**Background**

An integrator supplies cutting machines to steel fabricators and fits each one into the customer's hall. These customers cut plate and pipe, and have room and money for one machine only. The integrator needs a CNC plasma and oxy-fuel cutting gantry with a downdraft table and a pipe unit.

**Goals**

- Cut plate of up to 2 x 8 m and up to 200 mm thick. A plate that thick may weigh 65 kN on 2.1 m of table.
- Cut with one plasma torch, or with two oxy-fuel torches that cut equal shapes side by side.
- Cut pipe of 80 to 450 mm outside diameter, up to 4 m long and 1,000 kg, turning without end at 15 rpm or more.
- Move at 500 mm/s or more. Stop within 60 mm when a stop button is pressed or somebody steps in the way.
- Hold cut contours to 0.5 mm.
- A torch that strikes a tilted offcut must survive.
- Draw smoke off at the cut with the customer's filter, which moves 4,000 m³/h at 1,000 Pa.

**Constraints**

- 30 machines a year. This is a mid-priced product: cost counts, but not before reliability.
- Everything, with the gantry at either end, fits a bay of 12 x 5.5 m.
- Hall floors are up to 8 mm out of level.
- Site cranes lift 1 t, and no piece may be longer than 6 m.
- Supply is 400 V three-phase, 16 A. The filter's pipe takes a 300 mm spigot.
- The plasma source (130 A), the gases and the compressed air stand apart and are the customer's.
- Sparks, slag and metal dust are constant.
- Safety to ISO 17916, electrics to IEC 60204-1.
- Processes and suppliers are open.

---

**What plate and pipe ask for**

The heaviest case on the table is 2.0 x 2.1 x 0.2 m of steel: 6,600 kg, or 65 kN. The moving gantry comes to about 850 kg, and it must be quick and stop short. Pipe brings 1,000 kg and a reach beyond the table. The crane limit and the 6 m limit split runways and table.

**Runways that never feel the plate**

Rails on the table's walls would save two beams, but each dropped plate and each hot cut would move them. So the gantry runs on two floor beams 2,600 mm apart, and the table stands free between them.

Each runway is two welded sections of 5,022 mm. The section (2 x 180 x 15 + 400 x 10 mm²) gives 370 kg before its ribs. Levelling bolts work in a 5 mm gap over the feet. A separate carrier rail on top is lined up by push screws. Its seats are ground after welding, with a shoulder strip between guide rail and rack. A 564 mm rail and one rack lie across the splice and align both halves.

**One bridge reaches the pipe**

A second cutter for pipe would double torch, lift and controls. Putting the near runway outside the pipe unit would stretch the span to about 4,300 mm, and pipe would have to be lifted over the runway. Instead the bridge overhangs the near leg, and the torch reaches x = 2,200 mm, past the pipe's axis at 2,150.

The bridge is a 200 x 220 x 8 mm tube. With a carriage of about 600 N standing 900 mm outside the leg, it sags 600 x 900² x 3,500 / (3 x 210,000 x 4.6e7) = 0.06 mm.

**Drives without slack**

One motor on the far truck would drag the near leg through the bridge. Half of a 5,700 N braking force at 2,600 mm puts 5.7 kN sideways on blocks 1,293 mm apart. So each truck has its own 750 W servo, 10:1 gearbox and 24-tooth module 2 pinion.

- Rated force is 2.4 x 10 / 0.024 = 1,000 N a side, or 950 N after losses.
- At the 2,850 N peak the teeth push apart with 2,850 x tan 20° = 1,037 N.
- In braking, losses raise that push to 3,000 / 0.95 x tan 20° = 1,150 N. Pressed in 5.5 mm, the spring would give 520 N, which levered 156:76 holds the pinion in with only 1,070 N. So it is pressed in 7.5 mm, and holds with 1,070 x 7.5 / 5.5 = 1,460 N.
- The pivot lies on the rack's pitch line, so the driving force doesn't swing the plate.

**One cross motor for three carriages**

The oxy-fuel torches cut equal shapes, so motors of their own would only repeat the plasma carriage's moves. That carriage pulls a 3 mm wire loop, and each oxy-fuel carriage clamps to it. When not in use they park over the far truck, beyond the plate, with their lifts locked.

At the drive's peak the wire would overload the small pulley bearings. So the controller holds towed moves, braking included, to the rated 950 N. The three carriages, some 180 kg, then stop in 180 x 0.59² / (2 x 950) = 33 mm, or 51 with the reaction time.

**Lifts that give way**

Each lift has a 16 x 5 ball screw and a 200 W servo with a brake. It gives 0.64 x 2π / 0.005 = 800 N, or about 720 N in use, against some 170 N of ram with 12 kg at the torch. The stroke is 254 mm, from 11 mm under the slats' tops to 243 mm over them.

The torch holder sits on three balls and is held by four magnets. They should let go at 30 to 45 N on the tip, and a switch then stops axes, arc and gas.

**A table that breathes at the cut**

Over the whole table, 4,000 m³/h is 0.06 m/s, which catches nothing. Twelve zones of 694 x 2,090 mm, each with a damper, raise that to 0.77 m/s in the open one. Suction holds a flap shut with 1,000 Pa x 0.06 m² x 0.105 m = 6.3 N m, so a 10 N m air cylinder opens it.

Slats are 5 x 100 mm strips that burn away. With half the height gone, a slat spanning the full width would see about 430 MPa under the thick plate. A bearer down the middle brings that to about 170 MPa. The bearer takes 40 kN a module between posts 684 mm apart, at 94 MPa.

**Turning and carrying pipe**

A 1,000 kg pipe of 450 mm, lying 20 mm off centre, needs 196 N m. Reaching 15 rpm in half a second adds about 160 N m. A 1.2 kW servo through 40:1 and 110:30 gives 3.8 x 40 x 3.67 = 557 N m, about 500 after losses, at 20 rpm. The hollow spindle runs in two preloaded taper roller bearings, and a brush carries the cutting current past them.

The chuck's own jaws grip only what enters its 190 mm bore. Top jaws screwed on them have steps 110 and 165 mm from the axis, and grip larger pipe. Moved out by 60 mm they take 2 x (165 + 60) = 450 mm, with 155 of the jaws' 195 mm still in the chuck.

Three steadies on a 5 m track carry the weight. Two jack screws, joined by a belt, move each cradle through 220 mm. If one steady takes the whole pipe, turning both nuts needs about 60 N m. A lever reaching 590 mm from the axis brings that down to roughly 110 N by hand.

The rollers are moved between notches to suit the pipe. For the largest, the insert is lifted out and they stand in the cradle, 390 mm apart. At 456 mm apart, pipe under about 430 mm would touch the cradle's plates, which begin 245 mm below its middle; at 390, one of 406 mm reaches only 166 - 129 + 203 = 240 mm down. In the insert, pipe near 200 mm would lie on a pair only 69 mm apart, so a further pair of notches, 130 mm apart, takes 140 to 220 mm.

**Shapes for thirty a year**

Thirty machines don't repay patterns or press tools. Frames are S235, laser-cut, sawn, folded and welded. Only the seats of guides, racks and spindle are ground or milled afterwards. Lift and carriage plates are milled 6061, to keep moving mass low. Rails, racks, servos, gearboxes, chuck, torches and energy chains are bought.

**Power, hoses and stopping**

The motors add up to 4 kW, and 400 V at 16 A gives 11 kW. Supplies rise through a 200 x 70 mm chain that lies in a trough outside the far runway. Three 70 x 50 mm chains behind the bridge serve the carriages.

Three stop buttons and a light curtain before the bridge act on a safety relay. Braking takes 850 x 0.59² / (2 x 5,700) = 26 mm, and 45 mm with about 30 ms of reaction. A full-speed run into the end carries 148 J, shared by two 100 J bumpers.

**Order of assembly and service**

Runways are levelled and spliced first, then carriers, rails and racks, table, trucks and bridge. With the gantry square and bolted, the dowel holes are reamed through bridge foot and leg cap together. Carriages, cabinet, cables and pipe unit follow. Slag bins lift out once slats and bearers are off, each truck has a hatch to its drive, and the spindle leaves through the headstock's rear.

**Check against the brief**

- Plate 2 x 8 m: met. Between switches the torch covers 2,100 x 8,364 mm of table.
- Plate 200 mm thick: met for room, the cut itself to be tested. The raised torch clears it by 39 mm, the far leg's gusset by 44 mm at the table's edge.
- 65 kN: met by cold slats and bearer, at 170 and 94 MPa against the 235 at which S235 yields. How far a thick cut heats and weakens them is to be tested.
- Plasma, or two equal oxy-fuel cuts: met, with the two torches 144 mm or more apart.
- Pipe 80 to 450 mm: met. The chuck's own jaws take what enters the bore and its top jaws the rest; the steadies cover the range with the rollers in insert or cradle, as worked above. The pipe's axis is level with the slats' tops, so the raised torch clears 450 mm by 239 - 225 = 14 mm; for a pipe lying 20 mm off centre it is set 60 mm higher in its clamp.
- Pipe 4 m and 1,000 kg, at 15 rpm: met on length (4,860 mm from the chuck's face to the track's end), torque and speed (20 rpm). The weight isn't shown yet: cradle, jack plates and trolley deck have to be worked out for the whole pipe on one steady.
- 500 mm/s: met along and across the table, 590. The lifts make 250.
- Stop in 60 mm: 45 worked out, and 51 across with the oxy-fuel carriages in tow, to be tested. How far a turning pipe's surface runs on has still to be calculated. Missed for a person behind the bridge, in front of the far truck, outside the trucks or at the pipe unit, as the curtain watches only the front, from truck to truck. A second curtain must watch behind the bridge and light barriers the pipe unit; trucks and cabinet need pressure-sensitive bumpers at both ends that still give 60 mm after they switch. Their places, distances and wiring have to be worked out.
- 0.5 mm contours, torch break-away and smoke capture: to be tested.
- Bay: met by the machine, about 10.4 x 4.8 m. Whether the light barriers can stand far enough from the bridge in the 5.5 - 4.8 = 0.7 m left across is to be checked.
- Floor 8 mm out: met for the runways, whose bolts take 4 mm either way of the 5 mm gap, and for the headstock on its feet. Not yet met for table and pipe track: both need shims up to 8 mm, and the track anchors long enough for them. With the table a full 8 mm higher, the raised torch clears a flat plate by 39 - 8 = 31 mm, and the gusset by 44 - 8 = 36 mm. Cut straight, it would leave 14 - 8 = 6 mm, which a bowed plate can use up, so it is only 120 mm deep at the table's edge.
- Crane and length: met. The longest rigid piece is 5,022 mm (the guide rails' thin cover strips are longer, but come coiled), and a table module weighs roughly 0.5 t.
- Supply and 300 mm spigot: met. Motors and 24 V supply add up to 4.3 of the 11 kW, and the duct's collar is 300 mm across.
- Sparks, slag and dust: travel and cross rails have cover strips and their blocks scrapers; how long they last is to be tested.
- Safety and electrical standards: to be assessed.
- Price: not costed.

Two trade-offs stay. A bridge and its legs are a matched set, so a new leg is reamed afresh. So are a lifter's back plate and its two yokes: dowels in separately drilled plates won't always line up, so the holes are reamed through plate and yoke together, with the seats of bearing and motor lined up on one bar.

My model below doesn't have the second curtain, the light barriers, the pressure-sensitive bumpers, the shims and the track's longer anchors yet; all of them must be in before I release it.

design.py (build123d, millimetres) builds the pieces and their assembly, and ends with product, the parts list, where each made piece names the folder of its shop programs. Its other words: bodies: what moves as one, the first standing still; joins: how the copies of a body hold; joints: a tree, each at 0 in the pose drawn; stops: copies that meet at the end of a range; couples: gears, screws, belts and cables; springs: their two ends; cables: drawn only; order: each copy with the way it comes from, and how far; show: about six seconds of the product at work; carries: the load of its use; yearly: how many are made in a year; spec: the ratings, loads, sizes and flows of such a product; drives: what moves each axis; tools: tool points with their payload; tolerances: datums, sizes and fits that matter, by piece. Part 1 of 7:

FILE: design.py
"""Plasma and oxy-fuel cutting gantry, 2 x 8 m, with a downdraft table and a pipe unit."""

import math
from contextlib import contextmanager
from functools import cache
from itertools import product as combinations

from build123d import *


UP, DOWN, LEFT, RIGHT, FRONT, BACK = (0, 0, 1), (0, 0, -1), (-1, 0, 0), (1, 0, 0), (0, -1, 0), (0, 1, 0)
NEAR, FAR = 1, -1  # the runway beside the pipe unit, and the one under the cabinet


def both(half, about=0):
    return (about - half, about + half)


def row(first, pitch, count):
    return tuple(first + pitch * i for i in range(count))


def grid(*axes):
    """Every point that the given coordinates make; each is one number or several."""
    return list(combinations(*(a if isinstance(a, tuple) else (a,) for a in axes)))


def polar(radius, angle, about=(0, 0)):
    return (about[0] + radius * math.cos(math.radians(angle)), about[1] + radius * math.sin(math.radians(angle)))


def ring(diameter, count, z, start=0, about=(0, 0)):
    return [(*polar(diameter / 2, start + 360 * i / count, about), z) for i in range(count)]


def shifted(points, way, by):
    return [tuple(p + w * by for p, w in zip(point, way)) for point in points]


PRESS, RUN = 0.02, 0.03  # interference and play, on the radius
LEAD_IN = 0.5  # the chamfer at the mouth of a close bore
GRIND = 0.5  # what is ground off the guides' seats after welding

# ---- Screws: ISO 261 pitches, ISO 273 clearance holes, head sizes
PITCH = {3: 0.5, 4: 0.7, 5: 0.8, 6: 1, 8: 1.25, 10: 1.5, 12: 1.75, 16: 2, 20: 2.5}
CLEAR = {3: 3.4, 4: 4.5, 5: 5.5, 6: 6.6, 8: 9, 10: 11, 12: 13.5, 16: 17.5, 20: 22, 22: 22.5}
CAP_HEAD = {3: 5.5, 4: 7, 5: 8.5, 6: 10, 8: 13, 10: 16, 12: 18, 16: 24, 20: 30}
COUNTERBORE = {3: 6, 4: 8, 5: 10, 6: 11, 8: 15, 12: 20, 16: 26, 20: 33}
KEY = {3: 2.5, 4: 3, 5: 4, 6: 5, 8: 6, 10: 8, 12: 10, 16: 14, 20: 17}
COUNTERSINK = {5: 11.4, 6: 13.6}
WELD_NUT = {8: (14, 6.5), 10: (17, 8)}  # DIN 929: across flats, height
CLINCH_NUT = (7.9, 2, 1.4)  # M4: diameter, height, length of its shank
NUT_SEAT = {4: 5.4, 8: 10.5, 10: 12.5}  # the holes that take them
HEXAGON = {8: (13, 5.3), 10: (16, 6.4), 12: (18, 7.5), 16: (24, 10)}  # across flats, head height

# ---- Runways; origin on the floor under a section's outer end
GAUGE = 2600
SECTION = 5022  # two to a runway
FOOT_T = 20
BEAM_BOTTOM = 25
FLANGE_W, FLANGE_T = 180, 15  # an IPE beam, welded from flats
WEB_H, WEB_T = 400, 10
WEB_Z = (BEAM_BOTTOM + FLANGE_T, BEAM_BOTTOM + FLANGE_T + WEB_H)
BEAM_TOP = WEB_Z[1] + FLANGE_T
RIB_Y, RIB_T, RIB_SNIPE, RIB_HOLE = row(370, 1000, 5), 10, 15, ((62, 90), 14)
FOOT_Y = tuple(y + 70 for y in RIB_Y)
FOOT, END_FOOT = (300, 120), (420, 340)
FOOT_BOLT_X, FOOT_BOLT_Y, END_HOLD_Y, END_JACK_Y = 60, 25, 90, 40
FOOT_ANCHORS, END_ANCHORS = grid(both(120), 0, FOOT_T), grid(both(175), both(115), FOOT_T)
HOLD_Y = (*both(END_HOLD_Y, END_FOOT[1] / 2), *(y - FOOT_BOLT_Y for y in FOOT_Y), SECTION - END_HOLD_Y)
JACK_Y = (*both(END_JACK_Y, END_FOOT[1] / 2), *(y + FOOT_BOLT_Y for y in FOOT_Y), SECTION - END_JACK_Y)
FISHPLATE, FISH_T, FISH_Y, FISH_Z = (260, 180), 10, 70, both(50, 150)
BOND_Y, BOND_Z = 48, (355, 255)  # the earth wire across the splice: its studs, and how low it hangs
EARTH_BOSS = (25, 4)  # on thick plate an earth stud stands on a bare boss
CARRIER_FOOT, CARRIER_WEB, CARRIER_HEAD = (100, 10), (20, 50), (80, 20)  # a machined rail, welded from flats
RAIL_SEAT = BEAM_TOP + CARRIER_FOOT[1] + CARRIER_WEB[1] + CARRIER_HEAD[1] - GRIND
SHOULDER, PLUG_WELD = (22 - 2 * GRIND, 3), (9, 250)  # a strip between guide rail and rack; the holes that it is welded through, and their pitch
CLAMP, CLAMP_LIP, CLAMP_BOLT = (50, 90, 32), 12, (19, 24)  # the bolts: out from the rail's foot, and along it
CLAMP_HEEL, CLAMP_RELIEF = 8, 1  # a clamp bears only with its heel and its lip
CLAMP_Y, CLAMP_GAP, PUSH_SCREW = (60, *row(960, 1000, 5)), 2, (21, 80)  # a carrier is lined up by push screws: their height and length
BUFFER_D, BUFFER_L, BUMPER = 16, 12, (50, 40, 14)  # the bumper: diameter, length and stud; it takes 100 J
BUFFER_POST, BUFFER_POST_AT, BUMPER_Z = (40, 80, RAIL_SEAT + 31 - BEAM_TOP), (82, 672), 5  # inboard of the rail; its face from the runway's end

# ---- Linear guides: rail width, height and screw; block width, length, height, ground clearance and screw pattern
GUIDE_30 = dict(w=28, h=26, m=8, seat=14, block=(60, 100, 45), lift=6, holes=(20, 20), depth=12, strip=20)
GUIDE_20 = dict(w=20, h=17.5, m=5, seat=9, block=(44, 78, 30), lift=4.5, holes=(16, 18), depth=8, strip=14)
STRIP_T = 0.3  # a cover strip keeps grit out of a rail's screw holes
GUIDE_X = 25  # inboard of the runway's centre
TRAVEL_RAIL = 2370
JOINT_RAIL = 2 * SECTION - 4 * TRAVEL_RAIL  # lies across the splice, so that both carriers are lined up on it
TRAVEL_RAIL_HOLES, JOINT_RAIL_HOLES = row(65, 160, 15), row(JOINT_RAIL / 2 - 240, 160, 4)  # every second hole of the catalogue rail

# ---- Racks and pinions: module 2, 20 degrees
MODULE, PINION_TEETH, RACK_TEETH, PRESSURE_ANGLE = 2, 24, 145, 20
RACK_SIZE, RACK_SEAT, RACK_HOLE_X, RACK_X = 24, 17, 9.5, 10
RACK_L = RACK_TEETH * math.pi * MODULE
RACK_HOLES = row(RACK_L / 8, RACK_L / 4, 4)
TRAVEL_RACKS = row(SECTION - 5.5 * RACK_L, RACK_L, 11)  # where each starts; the middle one lies across the splice
SHOULDER_X = (RACK_X - SHOULDER[0], RACK_X)
PINION_R = MODULE * PINION_TEETH / 2
PINION_OFF = RACK_SIZE - MODULE + PINION_R  # from the rack's back
INPUT_HUB, HUB_SEAT = 44, 4  # a clamping screw bears HUB_SEAT from the slit
PINION_KEY = (6, 2.8)  # DIN 6885: width, and depth in the hub

# ---- Servos and planetary gearboxes, catalogue sizes
SERVO_200 = dict(a=60, long=135, spigot=50, pcd=70, m=5, shaft=(14, 30))
SERVO_750 = dict(a=80, long=125, spigot=70, pcd=90, m=6, shaft=(19, 35))
SERVO_1200 = dict(a=110, long=185, spigot=95, pcd=130, m=8, shaft=(19, 40))
SERVO_FLANGE, SERVO_PLUG = 8, (20, 18, 20)  # the plug: diameter, length, and distance from the motor's end
GEARBOX_80 = dict(d=80, long=100, spigot=50, pcd=70, m=6, shaft=(22, 48), ratio=10, servo=SERVO_750)
GEARBOX_115 = dict(d=115, long=115, spigot=80, pcd=100, m=10, shaft=(32, 85), ratio=40, servo=SERVO_1200)

# ---- Sprung rack drive; origin on the pinion's axis, +x away from the rack
THRUST_WASHER, SHOULDER_L, DRIVE_PLAY = (12.2, 24, 1.5), 20, 0.1  # the plate swings between PTFE-faced washers
DRIVE_Z, DRIVE_HALF = (THRUST_WASHER[2], SHOULDER_L - THRUST_WASHER[2] - DRIVE_PLAY), 46
DRIVE_BOSS, DRIVE_WELL, DRIVE_WINDOW = (90, -19), (82, -11), 94  # diameter and level: the gearbox stands in a well, 36 from the mesh
DRIVE_PIVOT, PIVOT_D = (-PINION_R, 76), 12  # on the rack's pitch line, so that the driving force doesn't swing the plate
DRIVE_KEEPERS, KEEPER_D = ((-30, -58), (20, 70)), 15
DRIVE_TAIL, DRIVE_END = (-26, -70), 90
SPRING = dict(wire=3, outer=15, coils=5, free=35.5, fitted=28)  # 710 N, which is 1,460 N at the pinion
SPRING_X, SPRING_Y, SPRING_Z, SPRING_CUP = -12, -80, 10, (14, 4, 5)  # the cup: diameter, thickness, length of its pilot
SEAT_X, SEAT_Y, SEAT_H = (SPRING_X + SPRING["fitted"], DRIVE_HALF), both(17, SPRING_Y), 18
SEAT_SCREWS = grid(36, both(10.5, SPRING_Y), SEAT_H)
SPRING_PIN = (8, 30, 10)  # diameter, length, depth in the seat

# ---- Table; origin on the floor under the middle of a module's front
TABLE_Y, TABLE_W, TABLE_MODULE, TABLE_MODULES = 700, 2100, 2100, 4
TABLE_H, WALL_H, WALL_T, PARTITION_T, TABLE_SHEET = 700, 635, 5, 4, 3
TABLE_IN = TABLE_W / 2 - WALL_T
SLAT_H, SLAT_T, SLAT_Y, SLOT_PLAY = 100, 5, row(100, 100, 20), 0.5
SLAT_Z = TABLE_H - SLAT_H
LIFT_HOLE_D, LIFT_HOLES = 36, grid(both(525, TABLE_MODULE / 2), 555)
ZONE = (TABLE_MODULE - 2 * WALL_T - 2 * PARTITION_T) / 3  # three suction zones to a module
ZONE_Y = row(WALL_T + ZONE / 2, ZONE + PARTITION_T, 3)
PARTITION_H = SLAT_Z - 5
BEARER_T, BEARER_Z, BEARER_END, BEARER_POST, SLAT_NOTCH = 6, 500, 570, (60, 10), 10
DUCT_X, DUCT_H, DUCT_T = -647, 400, 4
DUCT_MOUTH, DUCT_CENTRE = (320, 320), (-846, 200)
DUCT_SCREWS = grid(both(175, DUCT_CENTRE[0]), 0, both(175, DUCT_CENTRE[1]))
DUCT_LID, DUCT_COLLAR = 380, (300, 5, 80)
DAMPER_PORT, DAMPER_OFF, DAMPER_Z = (400, 150), 30, 300
FLAP, FLAP_SHAFT, SHAFT_FLAT = (440, 200), (12, 540), (10, 1)
DAMPER_END, ACTUATOR, ACTUATOR_HUB, PILLOW = 245, (60, 90, 80), (24, 14), (20, 30)
ACTUATOR_GRUB = (ACTUATOR_HUB[0] / 2, DAMPER_END - ACTUATOR_HUB[1] / 2, 0)
ACTUATOR_SCREWS, PILLOW_SCREWS = grid(0, both(22, DAMPER_END + ACTUATOR[1] / 2), -ACTUATOR[2] / 2 - 12), grid(0, -DAMPER_END - PILLOW[0] / 2, both(25))
DAMPER_LINE, BRANCH_D = (-TABLE_W / 2 - 28, 430), 14  # air and bus run outside the far wall, under a cover
BRANCH_Y = tuple(y + DAMPER_END + ACTUATOR[1] / 2 for y in ZONE_Y)
LINE_COVER, LINE_COVER_T = [(0, 525), (0, 500), (-60, 470), (-60, 350)], 2  # its section, from the wall's face
LINE_COVER_SCREWS, LINE_COVER_SLOT = grid(row(150, 600, 4), 514), 7  # slots along the cover, under the screws' heads
SHIELD_TOP, SHIELD_L, SHIELD_SLOPE = 590, 680, 20  # roofs duct and damper from wall to wall, and ends over the bin
BIN_X, BIN_H, BIN_W, BIN_LIFT = (-430, 1005), 240, 660, (50, 190)
BIN_SHIFT = 35  # brings a bin out from under the shield, to be lifted
STRAP, STRAP_BOLTS = (160, 80), grid(both(45), 150)
EARTH_LUG, EARTH_AT = (60, 70, 15), (230, 530)
SIDE_LUG_AT = (TABLE_MODULE / 2, 200)  # the other modules have theirs on the far wall

# ---- Trucks and legs; origin on the rail seat, under the bridge's front face
GANTRY_Y = 6335
LEG_HALF, LEG_T, SOLE_T, CAP_T = 110, 6, 15, 15
LEG_IN = LEG_HALF - LEG_T
SOLE_Z = GUIDE_30["block"][2]
SOLE_TOP = SOLE_Z + SOLE_T
TRUCK_NOSE = {NEAR: -315, FAR: -1055}
TRUCK_BLOCKS = {NEAR: (-235, 460), FAR: (-833, 460)}
TRUCK_TOP, TRUCK_HEM, TRUCK_SKIRT = 260, 40, -20
LEG_Y, LEG_STEP_Y, LEG_TOP, LEG_LOW = (15, 565), 305, 565, 530
LEG_BAR = 30
LEG_BOLTS, LEG_DOWELS, DOWEL_D = grid(both(70), (235, 280)), grid(both(28), 258), 10
TRAY_BOLTS = grid(both(80), LEG_Y[1] - 18)
TRAVEL_DRIVE_Y = 417
HATCH_Y, HATCH_Z, HATCH_LAP, COVER_T = (30, 555), (185, 520), 25, 3
HATCH_SCREWS = [(y, z) for y, z in grid(row(HATCH_Y[0] + 12, 167, 4), row(HATCH_Z[0] + 12, 155.5, 3)) if not (100 < y < 500 and 250 < z < 450)]
WIPER_SCREWS = grid(both(80), (90, 225))
WIPER_NOTCH = (-LEG_HALF, 42)
RAIL_WIPER, RAIL_WIPER_T, RAIL_WIPER_SCREWS = ((-50, 38), (8, 46)), 4, grid(both(30, -6), 38.5)
ACCESS_D = 80  # over each front block's screws
SENSOR, SENSOR_HOLES, SENSOR_SUNK = (18, 30, 10), both(10), 4
STRIKER, STRIKER_Y = (40, 60), -179  # under each sole at the same place, so that both sides stop together
TRAVEL_SENSOR_Y, SENSOR_WAY_Y = both(105, STRIKER_Y), both(67, STRIKER_Y)  # limit and reference: they sense the buffer posts
TRUCK_EARTH = (-55, -705, SOLE_TOP)
CURTAIN_Y, CURTAIN_TOP, POST = -505, 800, (40, 4)
CURTAIN, CURTAIN_SCREW_Z = (30, 340), (475, 785)
CURTAIN_ARM_Y, CURTAIN_ARM_Z, CURTAIN_ARM_T = (CURTAIN_Y - POST[0] / 2, -215), (110, 250), 8
CURTAIN_ARM_BOLTS = grid((-285, -240), (140, 220))
CURTAIN_WAY, GROMMET_D = (0, -60), 20
POST_FOOT, FAR_POST_X = (60, 130, 8), 74
POST_FOOT_BOLTS = grid(0, both(48))
CHAIN_ARM_Y, CHAIN_ARM_T, CHAIN_ARM_BOLTS = both(70, 150), 6, grid(both(40, 150), (100, 150))

# ---- Bridge; origin on its top front edge, over the table's centre line
BRIDGE_X, BRIDGE_D, BRIDGE_H, BRIDGE_WALL, BRIDGE_R = (-1560, 2420), 200, 220, 8, 16
BRIDGE_FOOT_T = 15
BRIDGE_TOP = RAIL_SEAT + LEG_TOP + BRIDGE_FOOT_T + BRIDGE_H
BRIDGE_END_T, END_COVER, END_COVER_Y = 15, 120, (-24, 202.5)
TRAY_X, TRAY_Y, TRAY_H, TRAY_T = (-1540, 2410), (LEG_STEP_Y + 5, LEG_Y[1]), 110, 5
TRAY_Z = RAIL_SEAT + LEG_LOW - BRIDGE_TOP
TRAY_FLOOR = TRAY_Z + TRAY_T
CABLE_Y, RISER_X, TRAY_SLOT = 506, 40, (140, 56, 15)  # the cables rise inboard of the drives
TRAY_SLOTS = grid(both(GAUGE / 2 - RISER_X + 10), CABLE_Y)
TIE_X, TIE_T, TIE_NOSE, TIE_UNDER = row(-1050, 850, 5), 8, 70, 38
GUSSET, GUSSET_Y, GUSSET_T = (620, 185), 520, 8  # it passes over plate 200 thick at the table's edge
GUSSET_EDGE = (GAUGE / 2 - LEG_HALF - TABLE_W / 2, 120)  # where that edge is, and how deep the gusset is there
CROSS_RAIL_Y, CROSS_RACK_END = (30, 170), 2238
CROSS_RACK_Y = CROSS_RAIL_Y[0] + GUIDE_20["w"] / 2 + SHOULDER[0]
SEAT_T = 12 - GRIND  # two flats are welded on the beam and then ground in one plane
FRONT_SEAT_Y, REAR_SEAT_Y = (BRIDGE_R, BRIDGE_R + 70), (BRIDGE_D - BRIDGE_R - 30, BRIDGE_D - BRIDGE_R)
CROSS_SHOULDER_Y = (CROSS_RACK_Y - SHOULDER[0], CROSS_RACK_Y)
STOP, STOP_SCREW_Y, CAP_SUNK, STOP_BUMPER_Z = (50, 60, 60), (-32, -50), 11, 44
WIRE_Y, WIRE_Z, WIRE_D = -9, (-140, -65), 3
PULLEY_R, PULLEY_OFF = (WIRE_Z[1] - WIRE_Z[0]) / 2, 47
PULLEY_BLOCK, PULLEY_BLOCK_Y, PULLEY_SCREWS_Z = (64, 35, 60), -3, both(19, sum(WIRE_Z) / 2)
PULLEY_SEAT = 25.99  # M7 for a 6000 bearing
PULLEY_PROFILE = [(PULLEY_SEAT / 2, -4), (PULLEY_R + 2, -4), (PULLEY_R + 2, -2), (PULLEY_R - 1.5, -2), (PULLEY_R - 1.5, 2), (PULLEY_R + 2, 2), (PULLEY_R + 2, 4), (PULLEY_SEAT / 2, 4)]
END_COVER_SCREW_Y, END_STOP_AT, END_GLAND_X = both(55, BRIDGE_D / 2), (125, -110), 45
GAS_PANEL_X, GAS_PANEL_Z, GAS_HOOD_X, GAS_SHELF_Z = (-1200, -580), (-250, 112), -860, 15
GAS_PANEL_T, GAS_PANEL_SCREWS, GAS_WINDOW = 5, grid((-1160, -890, -620), -205), ((-1100, 55), (70, 40, 8))
MANIFOLD_AT, MANIFOLD, GAS_CONSOLE_AT, GAS_CONSOLE = (-1030, -30), (240, 50, 50), (-715, 20), (250, 110, 170)

# ---- Carriages and lifters; origin on the rail seats, over the bridge's front face, under the carriage's middle
PLASMA_X, WORK_HALF, CROSS_END = 105, 1067, 2200
PLASMA_W, OXY_W, HOOD_T = 200, 120, 2
OXY_X = row(-WORK_HALF - (PLASMA_W + OXY_W) / 2 - 2 * BUFFER_L, -OXY_W - 2 * BUFFER_L, 2)[::-1]  # parked, bumper to bumper
PLASMA_BLOCKS = both(55)
CROSS_STOPS = (OXY_X[0] - OXY_W / 2 - BUMPER[1], CROSS_END + PLASMA_W / 2 + BUMPER[1])
CROSS_RAIL = CROSS_STOPS[1] - CROSS_STOPS[0]
CROSS_RAIL_HOLES = row(CROSS_RAIL / 2 - 1860, 120, 32)  # every second hole of the catalogue rail
SADDLE_Y, SADDLE_Z = (-20, 200), (GUIDE_20["block"][2], GUIDE_20["block"][2] + 20)
SADDLE_MID = sum(SADDLE_Z) / 2
CROSS_SENSOR, CROSS_SENSOR_WAY = (-55, 138, SADDLE_Z[0]), (-87, 14)
CROSS_DOG, CROSS_DOG_Y, CROSS_BRAKING = (100, 6, SEAT_T + 16), 139, 15
CROSS_DOG_X = tuple(end + CROSS_SENSOR[0] + side * (CROSS_DOG[0] / 2 - CROSS_BRAKING) for end, side in ((-WORK_HALF, -1), (CROSS_END, 1)))
PARK_SENSOR, PARK_SENSOR_WAY = (0, 100, SADDLE_Z[0]), (32, 14)  # on each oxy-fuel carriage
PARK_DOG_X, PARK_POST = (OXY_X[0] - OXY_W / 2 - BUFFER_L, -1160), (20, SEAT_T + 52)  # the dog ends where a torch is clear of the far truck
PARK_DOG_T = 15
BACK_HALF, BACK_Y, BACK_Z = 56, (SADDLE_Y[0] - 15, SADDLE_Y[0]), (-160, 305)
SADDLE_SCREWS = grid(both(32), BACK_Y[0], SADDLE_MID)
BRACE_X, BRACE_T, BRACE, BRACE_TOE = both(48), 12, (70, 90), (38, 15)
BRACE_SCREW_Z = SADDLE_Z[1] + 70
LIFT_UP, LIFT_DOWN = 87, 167
LIFT_RAIL_Z, LIFT_RAIL, LIFT_RAIL_HOLES, LIFT_BLOCKS = -140, 430, row(35, 60, 7), (75, 155)
LIFT_STOPS = grid(17, BACK_Y[0], (LIFT_BLOCKS[0] - GUIDE_20["block"][1] / 2 - LIFT_DOWN - CAP_HEAD[8] / 2, LIFT_BLOCKS[1] + GUIDE_20["block"][1] / 2 + LIFT_UP + CAP_HEAD[8] / 2))
FLAG, FLAG_Z, FLAG_GAP, LIFT_BRAKING = (12, 20), 44, 3, 4  # the flag comes before a switch that far from each stop
LIFT_SENSORS = grid(-33, BACK_Y[0], (FLAG_Z - FLAG[1] / 2 - LIFT_DOWN + LIFT_BRAKING, FLAG_Z + FLAG[1] / 2 + LIFT_UP - LIFT_BRAKING))
SENSOR_WAY = (-34, 90)
RAM_HALF, RAM_Y, RAM_Z = 28, (BACK_Y[0] - GUIDE_20["block"][2] - 15, BACK_Y[0] - GUIDE_20["block"][2]), (-240, 195)
FLAG_SCREWS = grid(-RAM_HALF, sum(RAM_Y) / 2, both(5, FLAG_Z))
SCREW_Y, SCREW_D, SCREW_LEAD, SCREW_Z = -123, 16, 5, (-125, 245)
NUT_BRACKET_Y, NUT_BRACKET_Z, NUT_D, NUT_PCD, NUT_FLANGE = -147, (55, 85), 28, 38, 10
NUT_BRACKET_SCREWS = grid(both(22), NUT_BRACKET_Y, 70)
YOKE_Y, YOKE_SLOT, YOKE_SCREW_X = -159, (31, -86), both(48)
YOKE_DOWEL, YOKE_DOWEL_X = (5, 24), both(37)  # they keep bearing and motor in line
BEARING_YOKE_Z, MOTOR_YOKE_Z = (191, 211), (265, 280)
LIFT_BEARING, RETAINER = (12, 32, 16), (58, 27, 3, 44)  # bearing 3201; the retainer's size, bore, thickness and screw circle
COUPLING_Z = (226, 266)
HOLDER_FOOT_HALF, HOLDER_FOOT_Y, HOLDER_FOOT_Z = 40, (-160, -60), (-300, RAM_Z[0] + 5)  # the ram's end stands in a rebate
FOOT_SCREWS = grid(both(16), sum(RAM_Y) / 2, RAM_Z[0] - 20)
SHROUD_Y, SHROUD_Z, SHROUD_SCREWS = (-157, -85), (-260, 45), grid((-135, -100), -250)
TORCH_Y, TORCH_TIP, PLASMA_D, OXY_D = -220, -490, 50, 32  # the tip goes 11 under the slats' top; for pipe over 450 the torch is set 60 higher in its clamp
HOLDER_Z, HOLDER_T, HOLDER_WALL, HOLDER_HEEL, HOLDER_LUG, HOLDER_SLIT = -268, 15, 13, 22, (16, 25), 6  # the lug: half width, and reach past the bore
HOLDER_PLATE, HOLDER_GAP, HOLDER_SCREW_X = (80, 62, 8), 1, both(14)
HOLDER_PLATE_Y = (HOLDER_FOOT_Y[0] - HOLDER_GAP - HOLDER_PLATE[2], HOLDER_FOOT_Y[0] - HOLDER_GAP)
BALL_D, BALL_SEAT_D, BALLS = 8, 6, [*grid(both(28), -21), (0, 21)]
MAGNET, MAGNET_GAP, MAGNETS = (16, 4.5), 0.1, grid(both(26), 14) + grid(both(10), -16)  # they let go at 30 to 45 N on the torch's tip
BALL_Y = HOLDER_PLATE_Y[1] + 2.7
CRASH_SWITCH, CRASH_WAY_Y = (6.5, 30), -118  # it senses the holder's plate; its lead leaves the foot at the right
HEIGHT_RING, HEIGHT_COLLAR = (40, 60, 12), (46, (80, 100))  # an oxy-fuel torch's plate sensor: bore, outside and level of its ring; its collar
TOW_Z = WIRE_Z[0] - SEAT_T
WIRE_CLAMP, WIRE_CLAMP_Z = (2 * BACK_HALF, 18, 40), TOW_Z - 4
WIRE_SLOT_Y, WIRE_SLOT_Z = WIRE_Y - 6.5, both(7, TOW_Z - 4.5)  # open toward the beam, and wide enough for a terminal
WIRE_JAW, JAW_SOCKET, THUMB_SCREW = (40, 12, 8), (6.2, 4), (6, 90, 32)  # the knob hangs below the beam
WIRE_CLAMP_SCREWS = grid(both(47), BACK_Y[0], TOW_Z + 9)
TERMINAL, TERMINAL_IN, ANCHOR_THREAD = (35, 22), 12, 25  # thread and sleeve; each terminal can draw the wire 13 tighter
HOOD_Y, HOOD_Z, HOOD_STEP = (-170, SADDLE_Y[1]), (-145, 445), (SADDLE_Y[0], 27)
HOOD_SCREW_Y = (-6, 100)
HOOD_TOP_SCREWS = grid(0, (160, 183), HOOD_Z[1])
HOOD_DUCT = (40, (-20, 70), (100, 410))  # on the plasma hood's right side
ARCH_W, ARCH_T, ARCH_PATH = 40, 5, [(-75, 575), (-25, 605), (35, 605), (140, HOOD_Z[1]), (198, HOOD_Z[1])]
VALVE, VALVE_Z, VALVE_WAY_X, VALVE_WAY_D = (60, 45, 80), 375, -44, 12
LEAD_WAY_X, LEAD_WAY_Y = 44, 120  # for the leads of crash switch and plate sensor: in an oxy-fuel hood's front, and in the plasma hood's top
REAR_T, REAR_FLANGE, REAR_SCREWS, REAR_PORT = 6, 52, grid(both(48), SADDLE_Y[1], SADDLE_MID), (70, 70, 12)
REAR_PORT_Z = 128
IO_BOX, IO_AT, IO_PORT_X = (48, 20, 90), (0, 370), both(12)
TAIL_Y, TAIL_W, TAIL_RISE, OXY_TAIL = (SADDLE_Y[1] + REAR_T, 720), 160, 40, (80, 55, 490)
TAIL_T, TAIL_SLOPE, TAIL_WEB_X = 5, 375, both(45)
CONSOLE, CONSOLE_SCREWS = (150, 280, 120), grid(both(60), both(150), 0)

# ---- Energy chains: width, height, bend radius, end bracket's length and screws, depth of the outer cross bars
OXY_CHAIN, TRAVEL_CHAIN = dict(w=70, h=50, r=120, end=60, m=5, bar=2.5), dict(w=200, h=70, r=185, end=100, m=6, bar=13)
PLASMA_CHAIN = {**OXY_CHAIN, "r": 200}
CHAIN_WALL, CHAIN_EDGE, CHAIN_PLAY, CHAIN_GUIDE, PLASMA_GUIDE_L = 5, 3, 1, (1900, 4, 40), 1740
LANE_W = OXY_CHAIN["w"] + 2 * CHAIN_PLAY + CHAIN_GUIDE[1]
LANES = row(360, LANE_W, 2)
PLASMA_TAIL_Z = TRAY_FLOOR + 2 * PLASMA_CHAIN["r"] + PLASMA_CHAIN["h"] - SEAT_T
OXY_TAIL_Z = TRAY_FLOOR + 2 * OXY_CHAIN["r"] + OXY_CHAIN["h"] - SEAT_T
PLASMA_FEED, PLASMA_BEND, OXY_FEED, OXY_BEND = 700, 1360, 420, -45  # an oxy-fuel chain's bend is measured from its carriage
TROUGH_X, TROUGH_T, TROUGH_ANCHORS = -1645, 4, both(1000)
TROUGH = (TRAVEL_CHAIN["w"] + 2 * (CHAIN_PLAY + TROUGH_T), 2510, 90)
TRAVEL_FEED, TRAVEL_BEND = 5340, 8150
TRAVEL_CHAIN_TOP = TROUGH_T + 2 * TRAVEL_CHAIN["r"] + TRAVEL_CHAIN["h"]
SUPPLY_X = -1870  # the faces of feed box and gas inlet, on the floor outside the trough
FEED_BOX, FEED_BOX_Y, GAS_INLET, GAS_INLET_Y = (300, 120, 100), 4800, (210, 60, 60), 3900

# ---- Cabinet; origin under its middle, the door toward -y
CABINET_AT, CABINET_TURN = (-280, -675, TRUCK_TOP), -30  # on the far truck
CABINET_HALF, CABINET_Y, CABINET_H, CABINET_T, CABINET_LIP, CABINET_FLOOR = 300, (-160, 180), 910, 2, 25, 4
DOOR_Y = (-182, -162)
SILL_H, GASKET_IN, GASKET_W = 20, 5, 12
CABINET_BOLTS, BRACKET_BOLTS = [(-60, -815), (-70, -635)], grid((-400, -200), CABINET_AT[1])
CABINET_WAY, CABINET_WAY_D, GLANDS = (-35, -720), 90, grid(row(-250, 50, 3), 60)
STOP_GLAND = (-200, 110)  # for the stop button at the chuck
BRACKET, BRACKET_WALL, BRACKET_FLANGE, BRACKET_T = (340, 160, 100), 5, (250, 150), 8
BRACKET_SCREWS = grid(both(103, CABINET_AT[1]), (140, 230))
HINGE_AT, HINGE_Z, HINGE_LEAF = (-307, -189), (130, 780), 50
HINGE_SCREWS = grid(-CABINET_HALF, -140, both(14)), grid(-278, DOOR_Y[0], both(14))
LOCK_AT, DOOR_OPENS, DOOR_WAY, DOOR_WAY_D = (250, 455), 120, (70, 445), 24
PANEL_AT, PANEL, PANEL_CUT, SCREEN = (-30, 700), (400, 310, 14), (360, 270), (304, 228)  # 15 inch screen
PANEL_SCREWS = grid(both(190, PANEL_AT[0]), DOOR_Y[0] + CABINET_T, both(120, PANEL_AT[1]))
DESK_W, DESK_Z, DESK_L, DESK_SLOPE, DESK_T = 440, 495, 215, 28, 3
DESK_SCREWS = grid(row(PANEL_AT[0] - 180, 180, 3), DOOR_Y[0] - DESK_T, DESK_Z + 25)
KEYBOARD, KEYBOARD_AT, KEYBOARD_WAY_D, DESK_STOP_AT = (310, 150, 14), (-45, -115), 16, (170, -70)
VENT, VENT_CUT, FAN_AT, OUTLET_AT = 230, 182, (10, 740), (10, 190)
TOWER_AT, LAMP, LAMP_AT, SWITCH_AT = (215, 30), (52, 45), (230, -110), (-60, 520)
MOUNT, MOUNT_T, MOUNT_Y, MOUNT_Z = (530, 820), 5, 158, 460
MOUNT_SCREWS = grid(both(245), MOUNT_Y, both(390, MOUNT_Z))
AMPLIFIER, AMPLIFIER_X, AMPLIFIER_Z = (55, 160, 170), row(-150, 65, 6), 720
FILTER, FILTER_X, RESISTOR, RESISTOR_X = (50, 90, 170), -222, (40, 40, 170), 232
DIN_L, DIN_Z, DIN_SCREW_X = 480, (480, 290), both(228)
DIN_GEAR = {  # rail, place, and width, depth and height
    "Power supply": (0, -180, (60, 120, 125)), "Controller": (0, -55, (150, 75, 100)), "IO module": (0, 80, (100, 75, 100)), "Safety relay": (0, 170, (45, 115, 100)),
    "Breaker": (1, -190, (54, 70, 85)), "Contactor": (1, -130, (45, 90, 80)), "Backup contactor": (1, -78, (45, 90, 80)), "Terminal strip": (1, 60, (200, 45, 60))}
PLATE_EARTH, FLOOR_EARTH, DOOR_EARTH = (190, MOUNT_Y, 140), (130, 60, CABINET_FLOOR), (-200, DOOR_Y[0] + CABINET_T, 300)
BOARD, BOARD_AT, BOARD_HOLES, BOARD_STAND = (120, 80, 1.6), (0, 140), grid(both(55), both(35)), 10
BOARD_CORNER, BOARD_HOLE_D, BOARD_TERMINALS = 3, 3.2, [(-53, 15), (-53, -15), (53, 0)]  # supply, control, plasma source
GUARD_STAND, GUARD_T = 20, 3  # a clear guard over the board, which the plasma source keeps live

# ---- Pipe unit; the headstock's origin is on the axis, in its front face
PIPE_X, PIPE_Z, HEAD_Y = 2150, 700, 6170
HEAD_HALF, HEAD_L, HEAD_Z, HEAD_CHAMFER = 320, 530, (-640, 290), 160
HEAD_FRONT_T, HEAD_SHELL_T, HEAD_REAR_T, HEAD_BASE_T, HEAD_BEND = 20, 8, 10, 20, 12
HEAD_FEET = grid(both(250), (70, HEAD_L - 70), HEAD_Z[0] - HEAD_BASE_T)
HEAD_BAR, HEAD_BAR_TOP = (40, 25), 120
HEAD_FRONT_SCREWS = grid(both(HEAD_HALF - HEAD_SHELL_T - HEAD_BAR[0] / 2), 0, row(-564, 325, 3))
LEVELLER_H = 75
HEAD_WINDOW, HEAD_WINDOW_Z, HEAD_LAP, GUARD_TUBE = (440, 530), -65, 28, (140, 5, 67)
HEAD_VENT, HEAD_VENTS = (80, 6), grid(row(-140, 20, 15), (-270, 140))  # air comes in low and leaves high
HEAD_COVER_SCREWS = grid(both(234), HEAD_L, (-290, -70, 150))
SIDE_BOX_Y, SIDE_BOX_Z, SIDE_BOX_D, BOX_GASKET = (5, 345), (-400, 35), 70, (8, 3)
SIDE_BOX_SCREWS = grid(-HEAD_HALF, (50, 315), (-370, 5))
HEAD_AMPLIFIER_AT, HEAD_WAY, HEAD_GLAND_Y, HEAD_STOP_GLAND_Y = (95, -190), (200, -335), (110, 200), 260
HEAD_STOP_AT, HEAD_STOP_WAY = (HEAD_CHAMFER / 2 - HEAD_HALF, 90, HEAD_Z[1] - HEAD_CHAMFER / 2), (-math.sqrt(0.5), 0, math.sqrt(0.5))  # on the left slope
HEAD_WAY_D, HEAD_EARTH, BOX_EARTH = 50, (-HEAD_HALF, 265, -235), (HOOD_T - HEAD_HALF - SIDE_BOX_D, 290, -150)
HEAD_LEADS = {14: (0, 0), 10: (14, 8), 6: (-13, 8)}  # where the cables of these sizes pass the grommet
# Along the spindle, from the headstock's front face
CHUCK_D, CHUCK_BORE, CHUCK_Z, JAW = 500, 190, (-150, -40), (40, 45)
JAW_R, JAW_L, JAW_NOSE = 32, 195, 5
TOP_JAW_X, TOP_JAW_W, TOP_JAW_H = (110, 165, 225), 50, (36, 70, 15)  # its two steps and its end; the steps' heights, and that of the screws' seats
JAW_SHUT = JAW_NOSE / math.tan(math.radians(60)) - JAW_R  # where their noses meet
CHUCK_RECESS, CHUCK_PCD, REGISTER, CHUCK_SUNK = 420, 458, 5, 18  # DIN 6350, size 500, with six M16
CHUCK_FLANGE_D, CHUCK_FLANGE_Z, CHUCK_SPIGOT, NOSE_PCD = 490, (-45, -20), CHUCK_RECESS - 0.1, 150
FLANGE_HOLES = ring(300, 4, CHUCK_FLANGE_Z[0])  # they hold it down while it is milled
BARREL_D, BARREL_Z, BARREL_SPIGOT, BARREL_PCD, BARREL_BORE = 290, (HEAD_FRONT_T, 330), (236, 8), 260, 200
TAPER, TAPER_Z, SEAL, SEAL_Z = (160, 220, 38), (32, 280), (180, 220, 16), (13, 321)  # bearings 32932
SPINDLE_BORE, SPINDLE_Z, GEAR_SEAT, LOCKNUT = 120, (CHUCK_FLANGE_Z[1] - REGISTER, 460), 155, (150, 195, 24)  # the locknut has the sizes of KM30
GEAR_MODULE, GEAR_TEETH, DRIVER_TEETH, GEAR_Z, GEAR_BACKLASH = 3, 110, 30, (390, 430), 0.05
GEAR_CENTRES = GEAR_MODULE * (GEAR_TEETH + DRIVER_TEETH) / 2
LOCKNUT_GRUB = (*polar(LOCKNUT[0] / 2, 45), LOCKNUT[2] / 2)  # where its locking screw bears
DRIVER_HUB, DRIVER_Z, DRIVER_SCREW_Z = 60, (356, GEAR_Z[0] - 2, GEAR_Z[1] + 2), 372
GEAR_KEY, GEAR_KEY_R, KEYWAY_DEPTH, DRIVER_KEY = (40, 22, 38), 6, (13, 9.4), (10, 3.3)  # DIN 6885; the depths in shaft and hub
KEYWAY_AT = (GEAR_SEAT / 2 - KEYWAY_DEPTH[0], 0, GEAR_Z[0] + GEAR_KEY[2] / 2)  # the middle of its floor
MOTOR_PLATE_Z, MOTOR_PAD, MOTOR_SLOT = (BARREL_Z[1], BARREL_Z[1] + 20), 72, 40
BRUSH_SCREWS = grid(both(20), -BARREL_PCD / 2, MOTOR_PLATE_Z[1])

# ---- Pipe track and steadies; a trolley's origin is on the floor under its middle
TRACK_HALF, TRACK_Y, TRACK_RAIL = 510, (1160, 6160), dict(foot=82, head=43, h=93, web=10)  # DIN 5901 S18
SOLE_PLATE, SOLE_PLATE_Y = (250, 120, 15), (TRACK_Y[0] + 60, *row(2130, 1000, 4), TRACK_Y[1] - 60)
TRACK_TOP = SOLE_PLATE[2] + TRACK_RAIL["h"]
END_POST, END_POST_SCREWS = (44, 10, 165), grid(both(11), 0, TRACK_TOP - 11)
TROLLEY_Y, TROLLEY_HALF, DECK_HALF, DECK_Z, DECK_T = row(3740, 700, 3), 320, 470, (120, 235), 6
CHEEK_T, CHEEK_Z, CHEEK_R = 10, (115, 250), 45
WHEEL_BORE, WHEEL_D, WHEEL_W, WHEEL_Y = 35, 80, 29, both(276)  # yoke rollers NUTR 3580
WHEEL_Z = both(WHEEL_W / 2, TRACK_HALF - DECK_HALF - CHEEK_T)
END_BUFFER = (0, 0, TRACK_TOP + WHEEL_D / 2)
GUIDE_PAD, GUIDE_PAD_Z, PAD_PLAY, TRACK_CLAMP = (45, 25), (84, 160), 1, (96, 50)  # the clamp screw's height and length
GUIDE_PAD_X = TRACK_HALF - TRACK_RAIL["head"] / 2 - PAD_PLAY - GUIDE_PAD[0] / 2
GUIDE_PAD_SCREWS = grid(GUIDE_PAD_X - 10, TROLLEY_HALF, (132, 150))
CLAMP_JAWS = (GUIDE_PAD[0] / 2 + PAD_PLAY, 50, 30)  # the clamp pad straddles the rail: its fixed jaw, its throat and its outer leg
JACK_X, CRADLE_Y, CRADLE_DOWN, CRADLE_UP, JACK_THREAD = 312, -100, 70, 150, (36, 4)
JACK_PLATE_X, JACK_PLATE_HALF, JACK_PLATE_T, JACK_PLATE_BOLTS = (165, 460), 305, 15, grid(430, both(265))
JACK_Z = DECK_Z[1] + JACK_PLATE_T
THRUST, THRUST_PCD, JACK_NUT_D = (210, 15), 182, 60
CAPSTAN, CAPSTAN_Z, SPOKE_TURN, SPOKE = (150, 30), THRUST[1] + 4, 24, (14, 100, 30)
JACK_NUT_Z, JACK_THREAD_Z, JACK_NUT_BORE = (-50, 55), 5, 46
BELT_Z, BELT_PULLEY_D, BELT_FLANGE = (-43.3, -21.3), 110, (120, 2)
LEVER, LEVER_TURN = (22, 3.5, 115, 590), 20  # a tube that lengthens a spoke; it lies on the trolley
POST_AT, POST_D, POST_Z = (-300, 70), (60, 55), (120, 435)  # pipe of 545 would just touch it
# The cradle's origin is on the pipe's axis
CRADLE_R, CRADLE_X, CRADLE_Z, CRADLE_GAP, CRADLE_T = (245, 327), (255, 380), (-265, -100), 60, 8
CRADLE_BOX, CRADLE_CAP_T, CRADLE_BASE_T = (120, 6), 6, 25
CRADLE_PIN, CRADLE_PIN_AT, SPARE_NOTCH, NOTCH_W = 20, (150, -230), (195, -166), 20.5
NOTCH_FLARE = 12  # so that the insert comes out when it hangs askew from its handle
CRADLE_BOLT_X, CRADLE_BOLT_OUT = 365, 40
CRADLE_LUG_Z, CRADLE_LUG_T = (JACK_Z + POST_Z[0] + CRADLE_DOWN - PIPE_Z, -185), 15
INSERT_R, INSERT_HALF, INSERT_TOP, INSERT_GAP = (185, 290), 230, -60, CRADLE_GAP + 2 * CRADLE_T + 4
ROLLER, ROLLER_R = (20, 62, 25), 200
ROLLER_ANGLES = (28, 46, 63, 10, 19)  # three for pipe of 220 to 406, one for 80 to 140, and one for 140 to 220
HANDLE_AT = grid(-200, (-90, -185))
JACK_SCREW_L = PIPE_Z + CRADLE_Z[0] - (JACK_Z + JACK_THREAD_Z - CRADLE_UP)
JACK_SCREW_PLAIN = 50

# ---- Turned pieces, as (radius, place along the axis)
CUP_SEAT, CONE_SEATS, CONE_SEAT_END = TAPER[1] - 2 * PRESS, (TAPER[0] + 2 * PRESS, TAPER[0] - 2 * RUN), TAPER_Z[0] + TAPER[2] + 2  # the rear cone slides, to be preloaded
SPINDLE_REGISTER = SEAL[0] + 4 * RUN
BARREL_ENDS = (BARREL_Z[0] - BARREL_SPIGOT[1], BARREL_Z[1] + BARREL_SPIGOT[1])
BARREL_PROFILE = [
    (TAPER[1] / 2 + 1, BARREL_ENDS[0]), (BARREL_SPIGOT[0] / 2 - RUN, BARREL_ENDS[0], 1), (BARREL_SPIGOT[0] / 2 - RUN, BARREL_Z[0]), (BARREL_D / 2, BARREL_Z[0], 1),
    (BARREL_D / 2, BARREL_Z[1], 1), (BARREL_SPIGOT[0] / 2 - RUN, BARREL_Z[1]), (BARREL_SPIGOT[0] / 2 - RUN, BARREL_ENDS[1], 1), (TAPER[1] / 2 + 1, BARREL_ENDS[1]),
    (CUP_SEAT / 2, BARREL_ENDS[1] - 1), (CUP_SEAT / 2, TAPER_Z[1]), (BARREL_BORE / 2, TAPER_Z[1]), (BARREL_BORE / 2, TAPER_Z[0] + TAPER[2]),
    (CUP_SEAT / 2, TAPER_Z[0] + TAPER[2]), (CUP_SEAT / 2, BARREL_ENDS[0] + 1)]
SPINDLE_PROFILE = [
    (SPINDLE_BORE / 2, SPINDLE_Z[0]), (SEAL[0] / 2, SPINDLE_Z[0], 1), (SEAL[0] / 2, TAPER_Z[0]), (CONE_SEATS[0] / 2, TAPER_Z[0]),
    (CONE_SEATS[0] / 2, CONE_SEAT_END), (CONE_SEATS[1] / 2, CONE_SEAT_END), (CONE_SEATS[1] / 2, GEAR_Z[0] - 2, 1),
    (GEAR_SEAT / 2 - PRESS, GEAR_Z[0] - 2), (GEAR_SEAT / 2 - PRESS, GEAR_Z[1] - 5, 1), (LOCKNUT[0] / 2 - 2, GEAR_Z[1] - 5), (LOCKNUT[0] / 2 - 2, GEAR_Z[1]),
    (LOCKNUT[0] / 2, GEAR_Z[1]), (LOCKNUT[0] / 2, SPINDLE_Z[1], 1.5), (SPINDLE_BORE / 2, SPINDLE_Z[1])]


def sleeve(bore, outside, z, edge=1):
    """The section of a plain ring with broken edges."""
    return [(bore / 2, z[0], edge / 2), (outside / 2, z[0], edge), (outside / 2, z[1], edge), (bore / 2, z[1], edge / 2)]


SPACER_PROFILE = sleeve(TAPER[0] + 0.1, SEAL[0], (TAPER_Z[1] + TAPER[2], GEAR_Z[0]))
GEAR_TIP, DRIVER_TIP = (GEAR_MODULE * (teeth + 2) / 2 for teeth in (GEAR_TEETH, DRIVER_TEETH))
GEAR_PROFILE = [(GEAR_SEAT / 2, GEAR_Z[0], 0.5), (GEAR_TIP, GEAR_Z[0]), (GEAR_TIP, GEAR_Z[1]), (GEAR_SEAT / 2, GEAR_Z[1], 0.5)]
DRIVER_PROFILE = [
    (GEARBOX_115["shaft"][0] / 2, DRIVER_Z[0], 0.5), (DRIVER_HUB / 2, DRIVER_Z[0], 1), (DRIVER_HUB / 2, DRIVER_Z[1]), (DRIVER_TIP, DRIVER_Z[1]),
    (DRIVER_TIP, DRIVER_Z[2]), (GEARBOX_115["shaft"][0] / 2, DRIVER_Z[2], 0.5)]
THRUST_PROFILE = sleeve(JACK_NUT_D, THRUST[0], (0, THRUST[1]))
CAPSTAN_PROFILE = sleeve(JACK_NUT_D, CAPSTAN[0], (CAPSTAN_Z, CAPSTAN_Z + CAPSTAN[1]), 2)
CAPSTAN_SEAT = JACK_NUT_D + 0.09  # a press fit
JACK_NUT_PROFILE = [
    (JACK_NUT_BORE / 2, JACK_NUT_Z[0]), (JACK_NUT_D / 2 - RUN, JACK_NUT_Z[0], 1), (JACK_NUT_D / 2 - RUN, THRUST[1]), (39, THRUST[1]), (39, CAPSTAN_Z),
    (CAPSTAN_SEAT / 2, CAPSTAN_Z), (CAPSTAN_SEAT / 2, JACK_NUT_Z[1], 1), (JACK_THREAD[0] / 2, JACK_NUT_Z[1]), (JACK_THREAD[0] / 2, JACK_THREAD_Z), (JACK_NUT_BORE / 2, JACK_THREAD_Z)]


def stud(d, length, relief=4):
    """A threaded end that stands on z = 0, from its relief at the shoulder to its tip."""
    root = d / 2 - 0.7 * PITCH[d]
    return [(root, 0), (root, relief), (d / 2, relief), (d / 2, length, PITCH[d] / 2), (0, length)]


JACK_SCREW_PROFILE = [(0, -JACK_SCREW_L), (JACK_THREAD[0] / 2, -JACK_SCREW_L, 2.5), (JACK_THREAD[0] / 2, 0, 1), *stud(20, 24)]
GUIDE_POST_PROFILE = [(0, -POST_Z[1]), (POST_D[1] / 2, -POST_Z[1], 2), (POST_D[1] / 2, -POST_Z[0]), (POST_D[0] / 2, -POST_Z[0]), (POST_D[0] / 2, 0, 1), *stud(12, JACK_PLATE_T, 3)]
SPOKE_PROFILE = [(0, -SPOKE[1]), (SPOKE[0] / 2, -SPOKE[1], 2), (SPOKE[0] / 2, -1), (SPOKE[0] / 2 - 0.05, 0), (SPOKE[0] / 2 - 0.05, SPOKE[2], 1), (0, SPOKE[2])]
SPRING_CUP_PROFILE = [(0, -SPRING_CUP[1]), (SPRING_CUP[0] / 2, -SPRING_CUP[1]), (SPRING_CUP[0] / 2, 0), (SPRING_PIN[0] / 2, 0), (SPRING_PIN[0] / 2, SPRING_CUP[2], 0.5), (0, SPRING_CUP[2])]
AXLE_HALF, AXLE_WAIST = 62, CRADLE_GAP / 2 - 1 - ROLLER[2]  # the rollers also go between the cradle's own plates
AXLE_SEAT, AXLE_END, AXLE_STEP = ROLLER[0] + 0.01, ROLLER[0] - 0.2, AXLE_WAIST + ROLLER[2]  # k5, only under the rollers
AXLE_SIDE = [(12.5, AXLE_WAIST), (AXLE_SEAT / 2, AXLE_WAIST), (AXLE_SEAT / 2, AXLE_STEP - 1), (AXLE_END / 2, AXLE_STEP), (AXLE_END / 2, AXLE_HALF, 1), (0, AXLE_HALF)]
AXLE_PROFILE = [(r, -z, *edge) for r, z, *edge in AXLE_SIDE[::-1]] + AXLE_SIDE
WHEEL_STUD, WHEEL_COLLAR = (16, CHEEK_T + 18), 45
WHEEL_STUD_END = 0.5 - WHEEL_Z[1]  # short of the roller's face, so that the washer clamps its inner ring
WHEEL_STUD_PROFILE = [
    (0, WHEEL_STUD_END), (WHEEL_BORE / 2 - RUN / 2, WHEEL_STUD_END, 1), (WHEEL_BORE / 2 - RUN / 2, -WHEEL_Z[0]), (WHEEL_COLLAR / 2, -WHEEL_Z[0]), (WHEEL_COLLAR / 2, 0), *stud(*WHEEL_STUD)]


# ======== Features

def facing(point, way):
    """A place at the point whose z axis points the given way."""
    return Plane(point, x_dir=BACK if abs(way[0]) > 0.9 else Vector(RIGHT) - Vector(way) * way[0], z_dir=way).location

def across(y):
    """The sketch plane (x, z) at y; a negative amount extrudes toward +y."""
    return Plane.XZ.offset(-y)


def slab(x, y, z, mode=Mode.ADD):
    """A box between three pairs of limits."""
    with Locations((sum(x) / 2, sum(y) / 2, sum(z) / 2)):
        Box(abs(x[1] - x[0]), abs(y[1] - y[0]), abs(z[1] - z[0]), mode=mode)


def boss(points, way, d, length, mode=Mode.ADD):
    """Cylinders that stand on the points and rise the given way; a negative length sinks them."""
    with Locations(*(facing(p, way) for p in shifted(points, way, length / 2))):
        Cylinder(d / 2, abs(length), mode=mode)


def drill(points, way, d, depth):
    """Holes into a face that looks the given way."""
    boss(points, way, d, -depth, Mode.SUBTRACT)


def tap_blind(points, way, m, depth):
    """Blind threads, with the tapping drill three pitches deeper."""
    drill(points, way, m, depth)
    drill(points, way, tapping_drill(m), depth + 3 * PITCH[m])


def tapping_drill(m):
    return round(m - PITCH[m] + 0.01, 1)


def counterbore(points, way, m, depth, sink):
    drill(points, way, CLEAR[m], depth)
    drill(points, way, COUNTERBORE[m], sink)


def countersink(points, way, d, top):
    """A 90 degree cone that widens the mouths of holes of diameter d."""
    deep = (top - d) / 2
    with Locations(*(facing(p, way) for p in shifted(points, way, -deep / 2))):
        Cone(d / 2, top / 2, deep, mode=Mode.SUBTRACT)


def lead_in(point, way, d):
    countersink([point], way, d, d + 2 * LEAD_IN)


def outline(*corners, mode=Mode.ADD):
    """A closed figure in the open sketch; a corner's third number is its radius."""
    flat = [c[:2] for c in corners]
    area = sum(a[0] * b[1] - b[0] * a[1] for a, b in zip(flat, flat[1:] + flat[:1]))
    with BuildSketch(mode=Mode.PRIVATE) as figure:
        Polygon(*(flat if area > 0 else flat[::-1]), align=None)
        for u, v, radius in (c for c in corners if len(c) > 2):
            fillet(figure.vertices().sort_by_distance((u, v, 0))[0], radius)
    add(figure.sketch, mode=mode)


def rectangle(u, v, radius=0, mode=Mode.ADD):
    """A rectangle between two pairs of limits in the open sketch."""
    with Locations((sum(u) / 2, sum(v) / 2)):
        size = abs(u[1] - u[0]), abs(v[1] - v[0])
        RectangleRounded(*size, radius, mode=mode) if radius else Rectangle(*size, mode=mode)


def circles(centres, d, mode=Mode.SUBTRACT):
    with Locations(*centres):
        Circle(d / 2, mode=mode)


def folded(path, t, radius=None):
    """The section of a folded sheet in the open sketch: the metal lies left of the path, with that radius inside each bend."""
    radius = radius or t
    ways = [(Vector(b) - Vector(a)).normalized() for a, b in zip(path, path[1:])]
    one, other = [], []
    for point, before, after in zip(path, ways[:1] + ways, ways + ways[-1:]):
        mitre = Vector(-before.Y - after.Y, before.X + after.X) * (t / (1 + before.dot(after)))
        turn = before.cross(after).Z
        radii = [(), ()] if abs(turn) < 1e-9 else [(radius + t,), (radius,)][::1 if turn > 0 else -1]
        one.append((*point, *radii[0]))
        other.append((point[0] + mitre.X, point[1] + mitre.Y, *radii[1]))
    outline(*one, *other[::-1])


def pan(plane, u, v, depth, t):
    """A sheet on the plane with four walls folded up from it; the corners are relieved and left 0.2 open."""
    flat_u, flat_v = (u[0] + 2 * t, u[1] - 2 * t), (v[0] + 2 * t, v[1] - 2 * t)
    with BuildPart(mode=Mode.PRIVATE) as tray:
        with BuildSketch(across(flat_v[0])):
            folded([(u[0], depth), (u[0], 0), (u[1], 0), (u[1], depth)], t)
        extrude(amount=flat_v[0] - flat_v[1])
        with BuildSketch(Plane.YZ.offset(flat_u[0])):
            folded([(v[0], depth), (v[0], 0), (v[1], 0), (v[1], depth)], t)
        extrude(amount=flat_u[1] - flat_u[0])
        for edge, inward in ((0, t), (1, -t)):
            slab((u[edge], u[edge] + inward), v, (2 * t, depth))
            slab((u[0] + t + 0.2, u[1] - t - 0.2), (v[edge], v[edge] + inward), (2 * t, depth))
    add(plane.location * tray.part)


def chamfered(profile):
    """The corners of a turned section, with each third number cut as a chamfer."""
    points = []
    for before, corner, after in zip(profile[-1:] + profile, profile, profile[1:] + profile[:1]):
        here = Vector(corner[:2])
        ends = [here + (Vector(p[:2]) - here).normalized() * corner[2] for p in (before, after)] if len(corner) > 2 else [here]
        points += [(p.X, p.Y) for p in ends]
    return points


def turned(profile, mode=Mode.ADD):
    """Revolves a section about z."""
    with BuildSketch(Plane.XZ, mode=Mode.PRIVATE) as section:
        outline(*chamfered(profile))
    revolve(section.sketch, Axis.Z, mode=mode)


def gear_outline(module, teeth, backlash):
    """An involute spur gear in the open sketch, with a tooth gap on +x."""
    pitch, alpha = module * teeth / 2, math.radians(PRESSURE_ANGLE)
    base, root, tip = pitch * math.cos(alpha), pitch - 1.25 * module, pitch + module

    def gap(r):
        roll = math.acos(min(base / r, 1))
        return math.degrees((math.pi * module / 2 + backlash) / (2 * pitch) + math.tan(roll) - roll - math.tan(alpha) + alpha)

    foot = root + 0.35 * module
    radii = (foot, (foot + pitch) / 2, pitch, (pitch + tip) / 2, tip)
    edges = []
    for angle in row(0, 360 / teeth, teeth):
        down, up = ([polar(r, angle + side * gap(r)) for r in radii] for side in (-1, 1))
        floor = [polar(root, angle + side * math.degrees(0.32 * module / root)) for side in (-1, 1)]
        land = (up[-1], polar(tip, angle + 180 / teeth), polar(tip, angle + 360 / teeth - gap(tip)))
        arcs = [down[:1:-1], down[2::-1], up[:3], up[2:], land]
        edges += [Edge.make_three_point_arc(*arc) for arc in arcs] + [Edge.make_line(a, b) for a, b in zip((down[0], *floor), (*floor, up[0]))]
    add(Face(Wire(edges)))


# ======== Runways

def clamp_bolts(foot_half, ys, z):
    """The bolts of the clamps on both sides of a rail."""
    return grid(both(foot_half + CLAMP_BOLT[0]), tuple(v for y in ys for v in both(CLAMP_BOLT[1], y)), z)


@cache
def make_bottom_flange():
    with BuildPart() as flange:
        slab(both(FLANGE_W / 2), (0, SECTION), (BEAM_BOTTOM, WEB_Z[0]))
        drill(grid(both(FOOT_BOLT_X), HOLD_Y, WEB_Z[0]), UP, CLEAR[16], FLANGE_T)
        drill(grid(both(FOOT_BOLT_X), JACK_Y, WEB_Z[0]), UP, 16, FLANGE_T)
    return flange.part


@cache
def make_runway_web():
    with BuildPart() as web:
        slab(both(WEB_T / 2), (0, SECTION), WEB_Z)
        drill(grid(WEB_T / 2, SECTION - FISH_Y, FISH_Z), RIGHT, CLEAR[16], WEB_T)
    return web.part


@cache
def make_top_flange():
    with BuildPart() as flange:
        slab(both(FLANGE_W / 2), (0, SECTION), (WEB_Z[1], BEAM_TOP))
        drill(clamp_bolts(CARRIER_FOOT[0] / 2, CLAMP_Y, BEAM_TOP), UP, 12, FLANGE_T)
    return flange.part


@cache
def make_runway_rib():
    inner, outer, (low, high) = WEB_T / 2, FLANGE_W / 2 - 3, WEB_Z
    with BuildPart() as rib:
        with BuildSketch(Plane.XZ):
            outline((inner + RIB_SNIPE, low), (outer, low), (outer, high), (inner + RIB_SNIPE, high), (inner, high - RIB_SNIPE), (inner, low + RIB_SNIPE))
            circles(RIB_HOLE[:1], RIB_HOLE[1])
        extrude(amount=RIB_T / 2, both=True)
    return rib.part


@cache
def make_foot_plate():
    with BuildPart() as foot:
        with BuildSketch():
            RectangleRounded(*FOOT, 8)
        extrude(amount=FOOT_T)
        drill(grid(both(FOOT_BOLT_X), -FOOT_BOLT_Y, FOOT_T), UP, 16, FOOT_T)
        drill(FOOT_ANCHORS, UP, CLEAR[16], FOOT_T)
    return foot.part


@cache
def make_end_foot():
    with BuildPart() as foot:
        with BuildSketch():
            RectangleRounded(*END_FOOT, 8)
        extrude(amount=FOOT_T)
        drill(grid(both(FOOT_BOLT_X), both(END_HOLD_Y), FOOT_T), UP, 16, FOOT_T)
        drill(END_ANCHORS, UP, CLEAR[16], FOOT_T)
    return foot.part


@cache
def make_fishplate():
    with BuildPart() as plate:
        with BuildSketch(Plane.YZ.offset(WEB_T / 2)):
            rectangle(both(FISHPLATE[0] / 2), both(FISHPLATE[1] / 2, sum(FISH_Z) / 2), 8)
            circles(grid(both(FISH_Y), FISH_Z), CLEAR[16])
        extrude(amount=FISH_T)
    return plate.part


@cache
def make_carrier_foot():
    with BuildPart() as foot:
        slab(both(CARRIER_FOOT[0] / 2), (0, SECTION), (0, CARRIER_FOOT[1]))
    return foot.part


@cache
def make_carrier_web():
    with BuildPart() as web:
        slab(both(CARRIER_WEB[0] / 2), (0, SECTION), (0, CARRIER_WEB[1]))
    return web.part
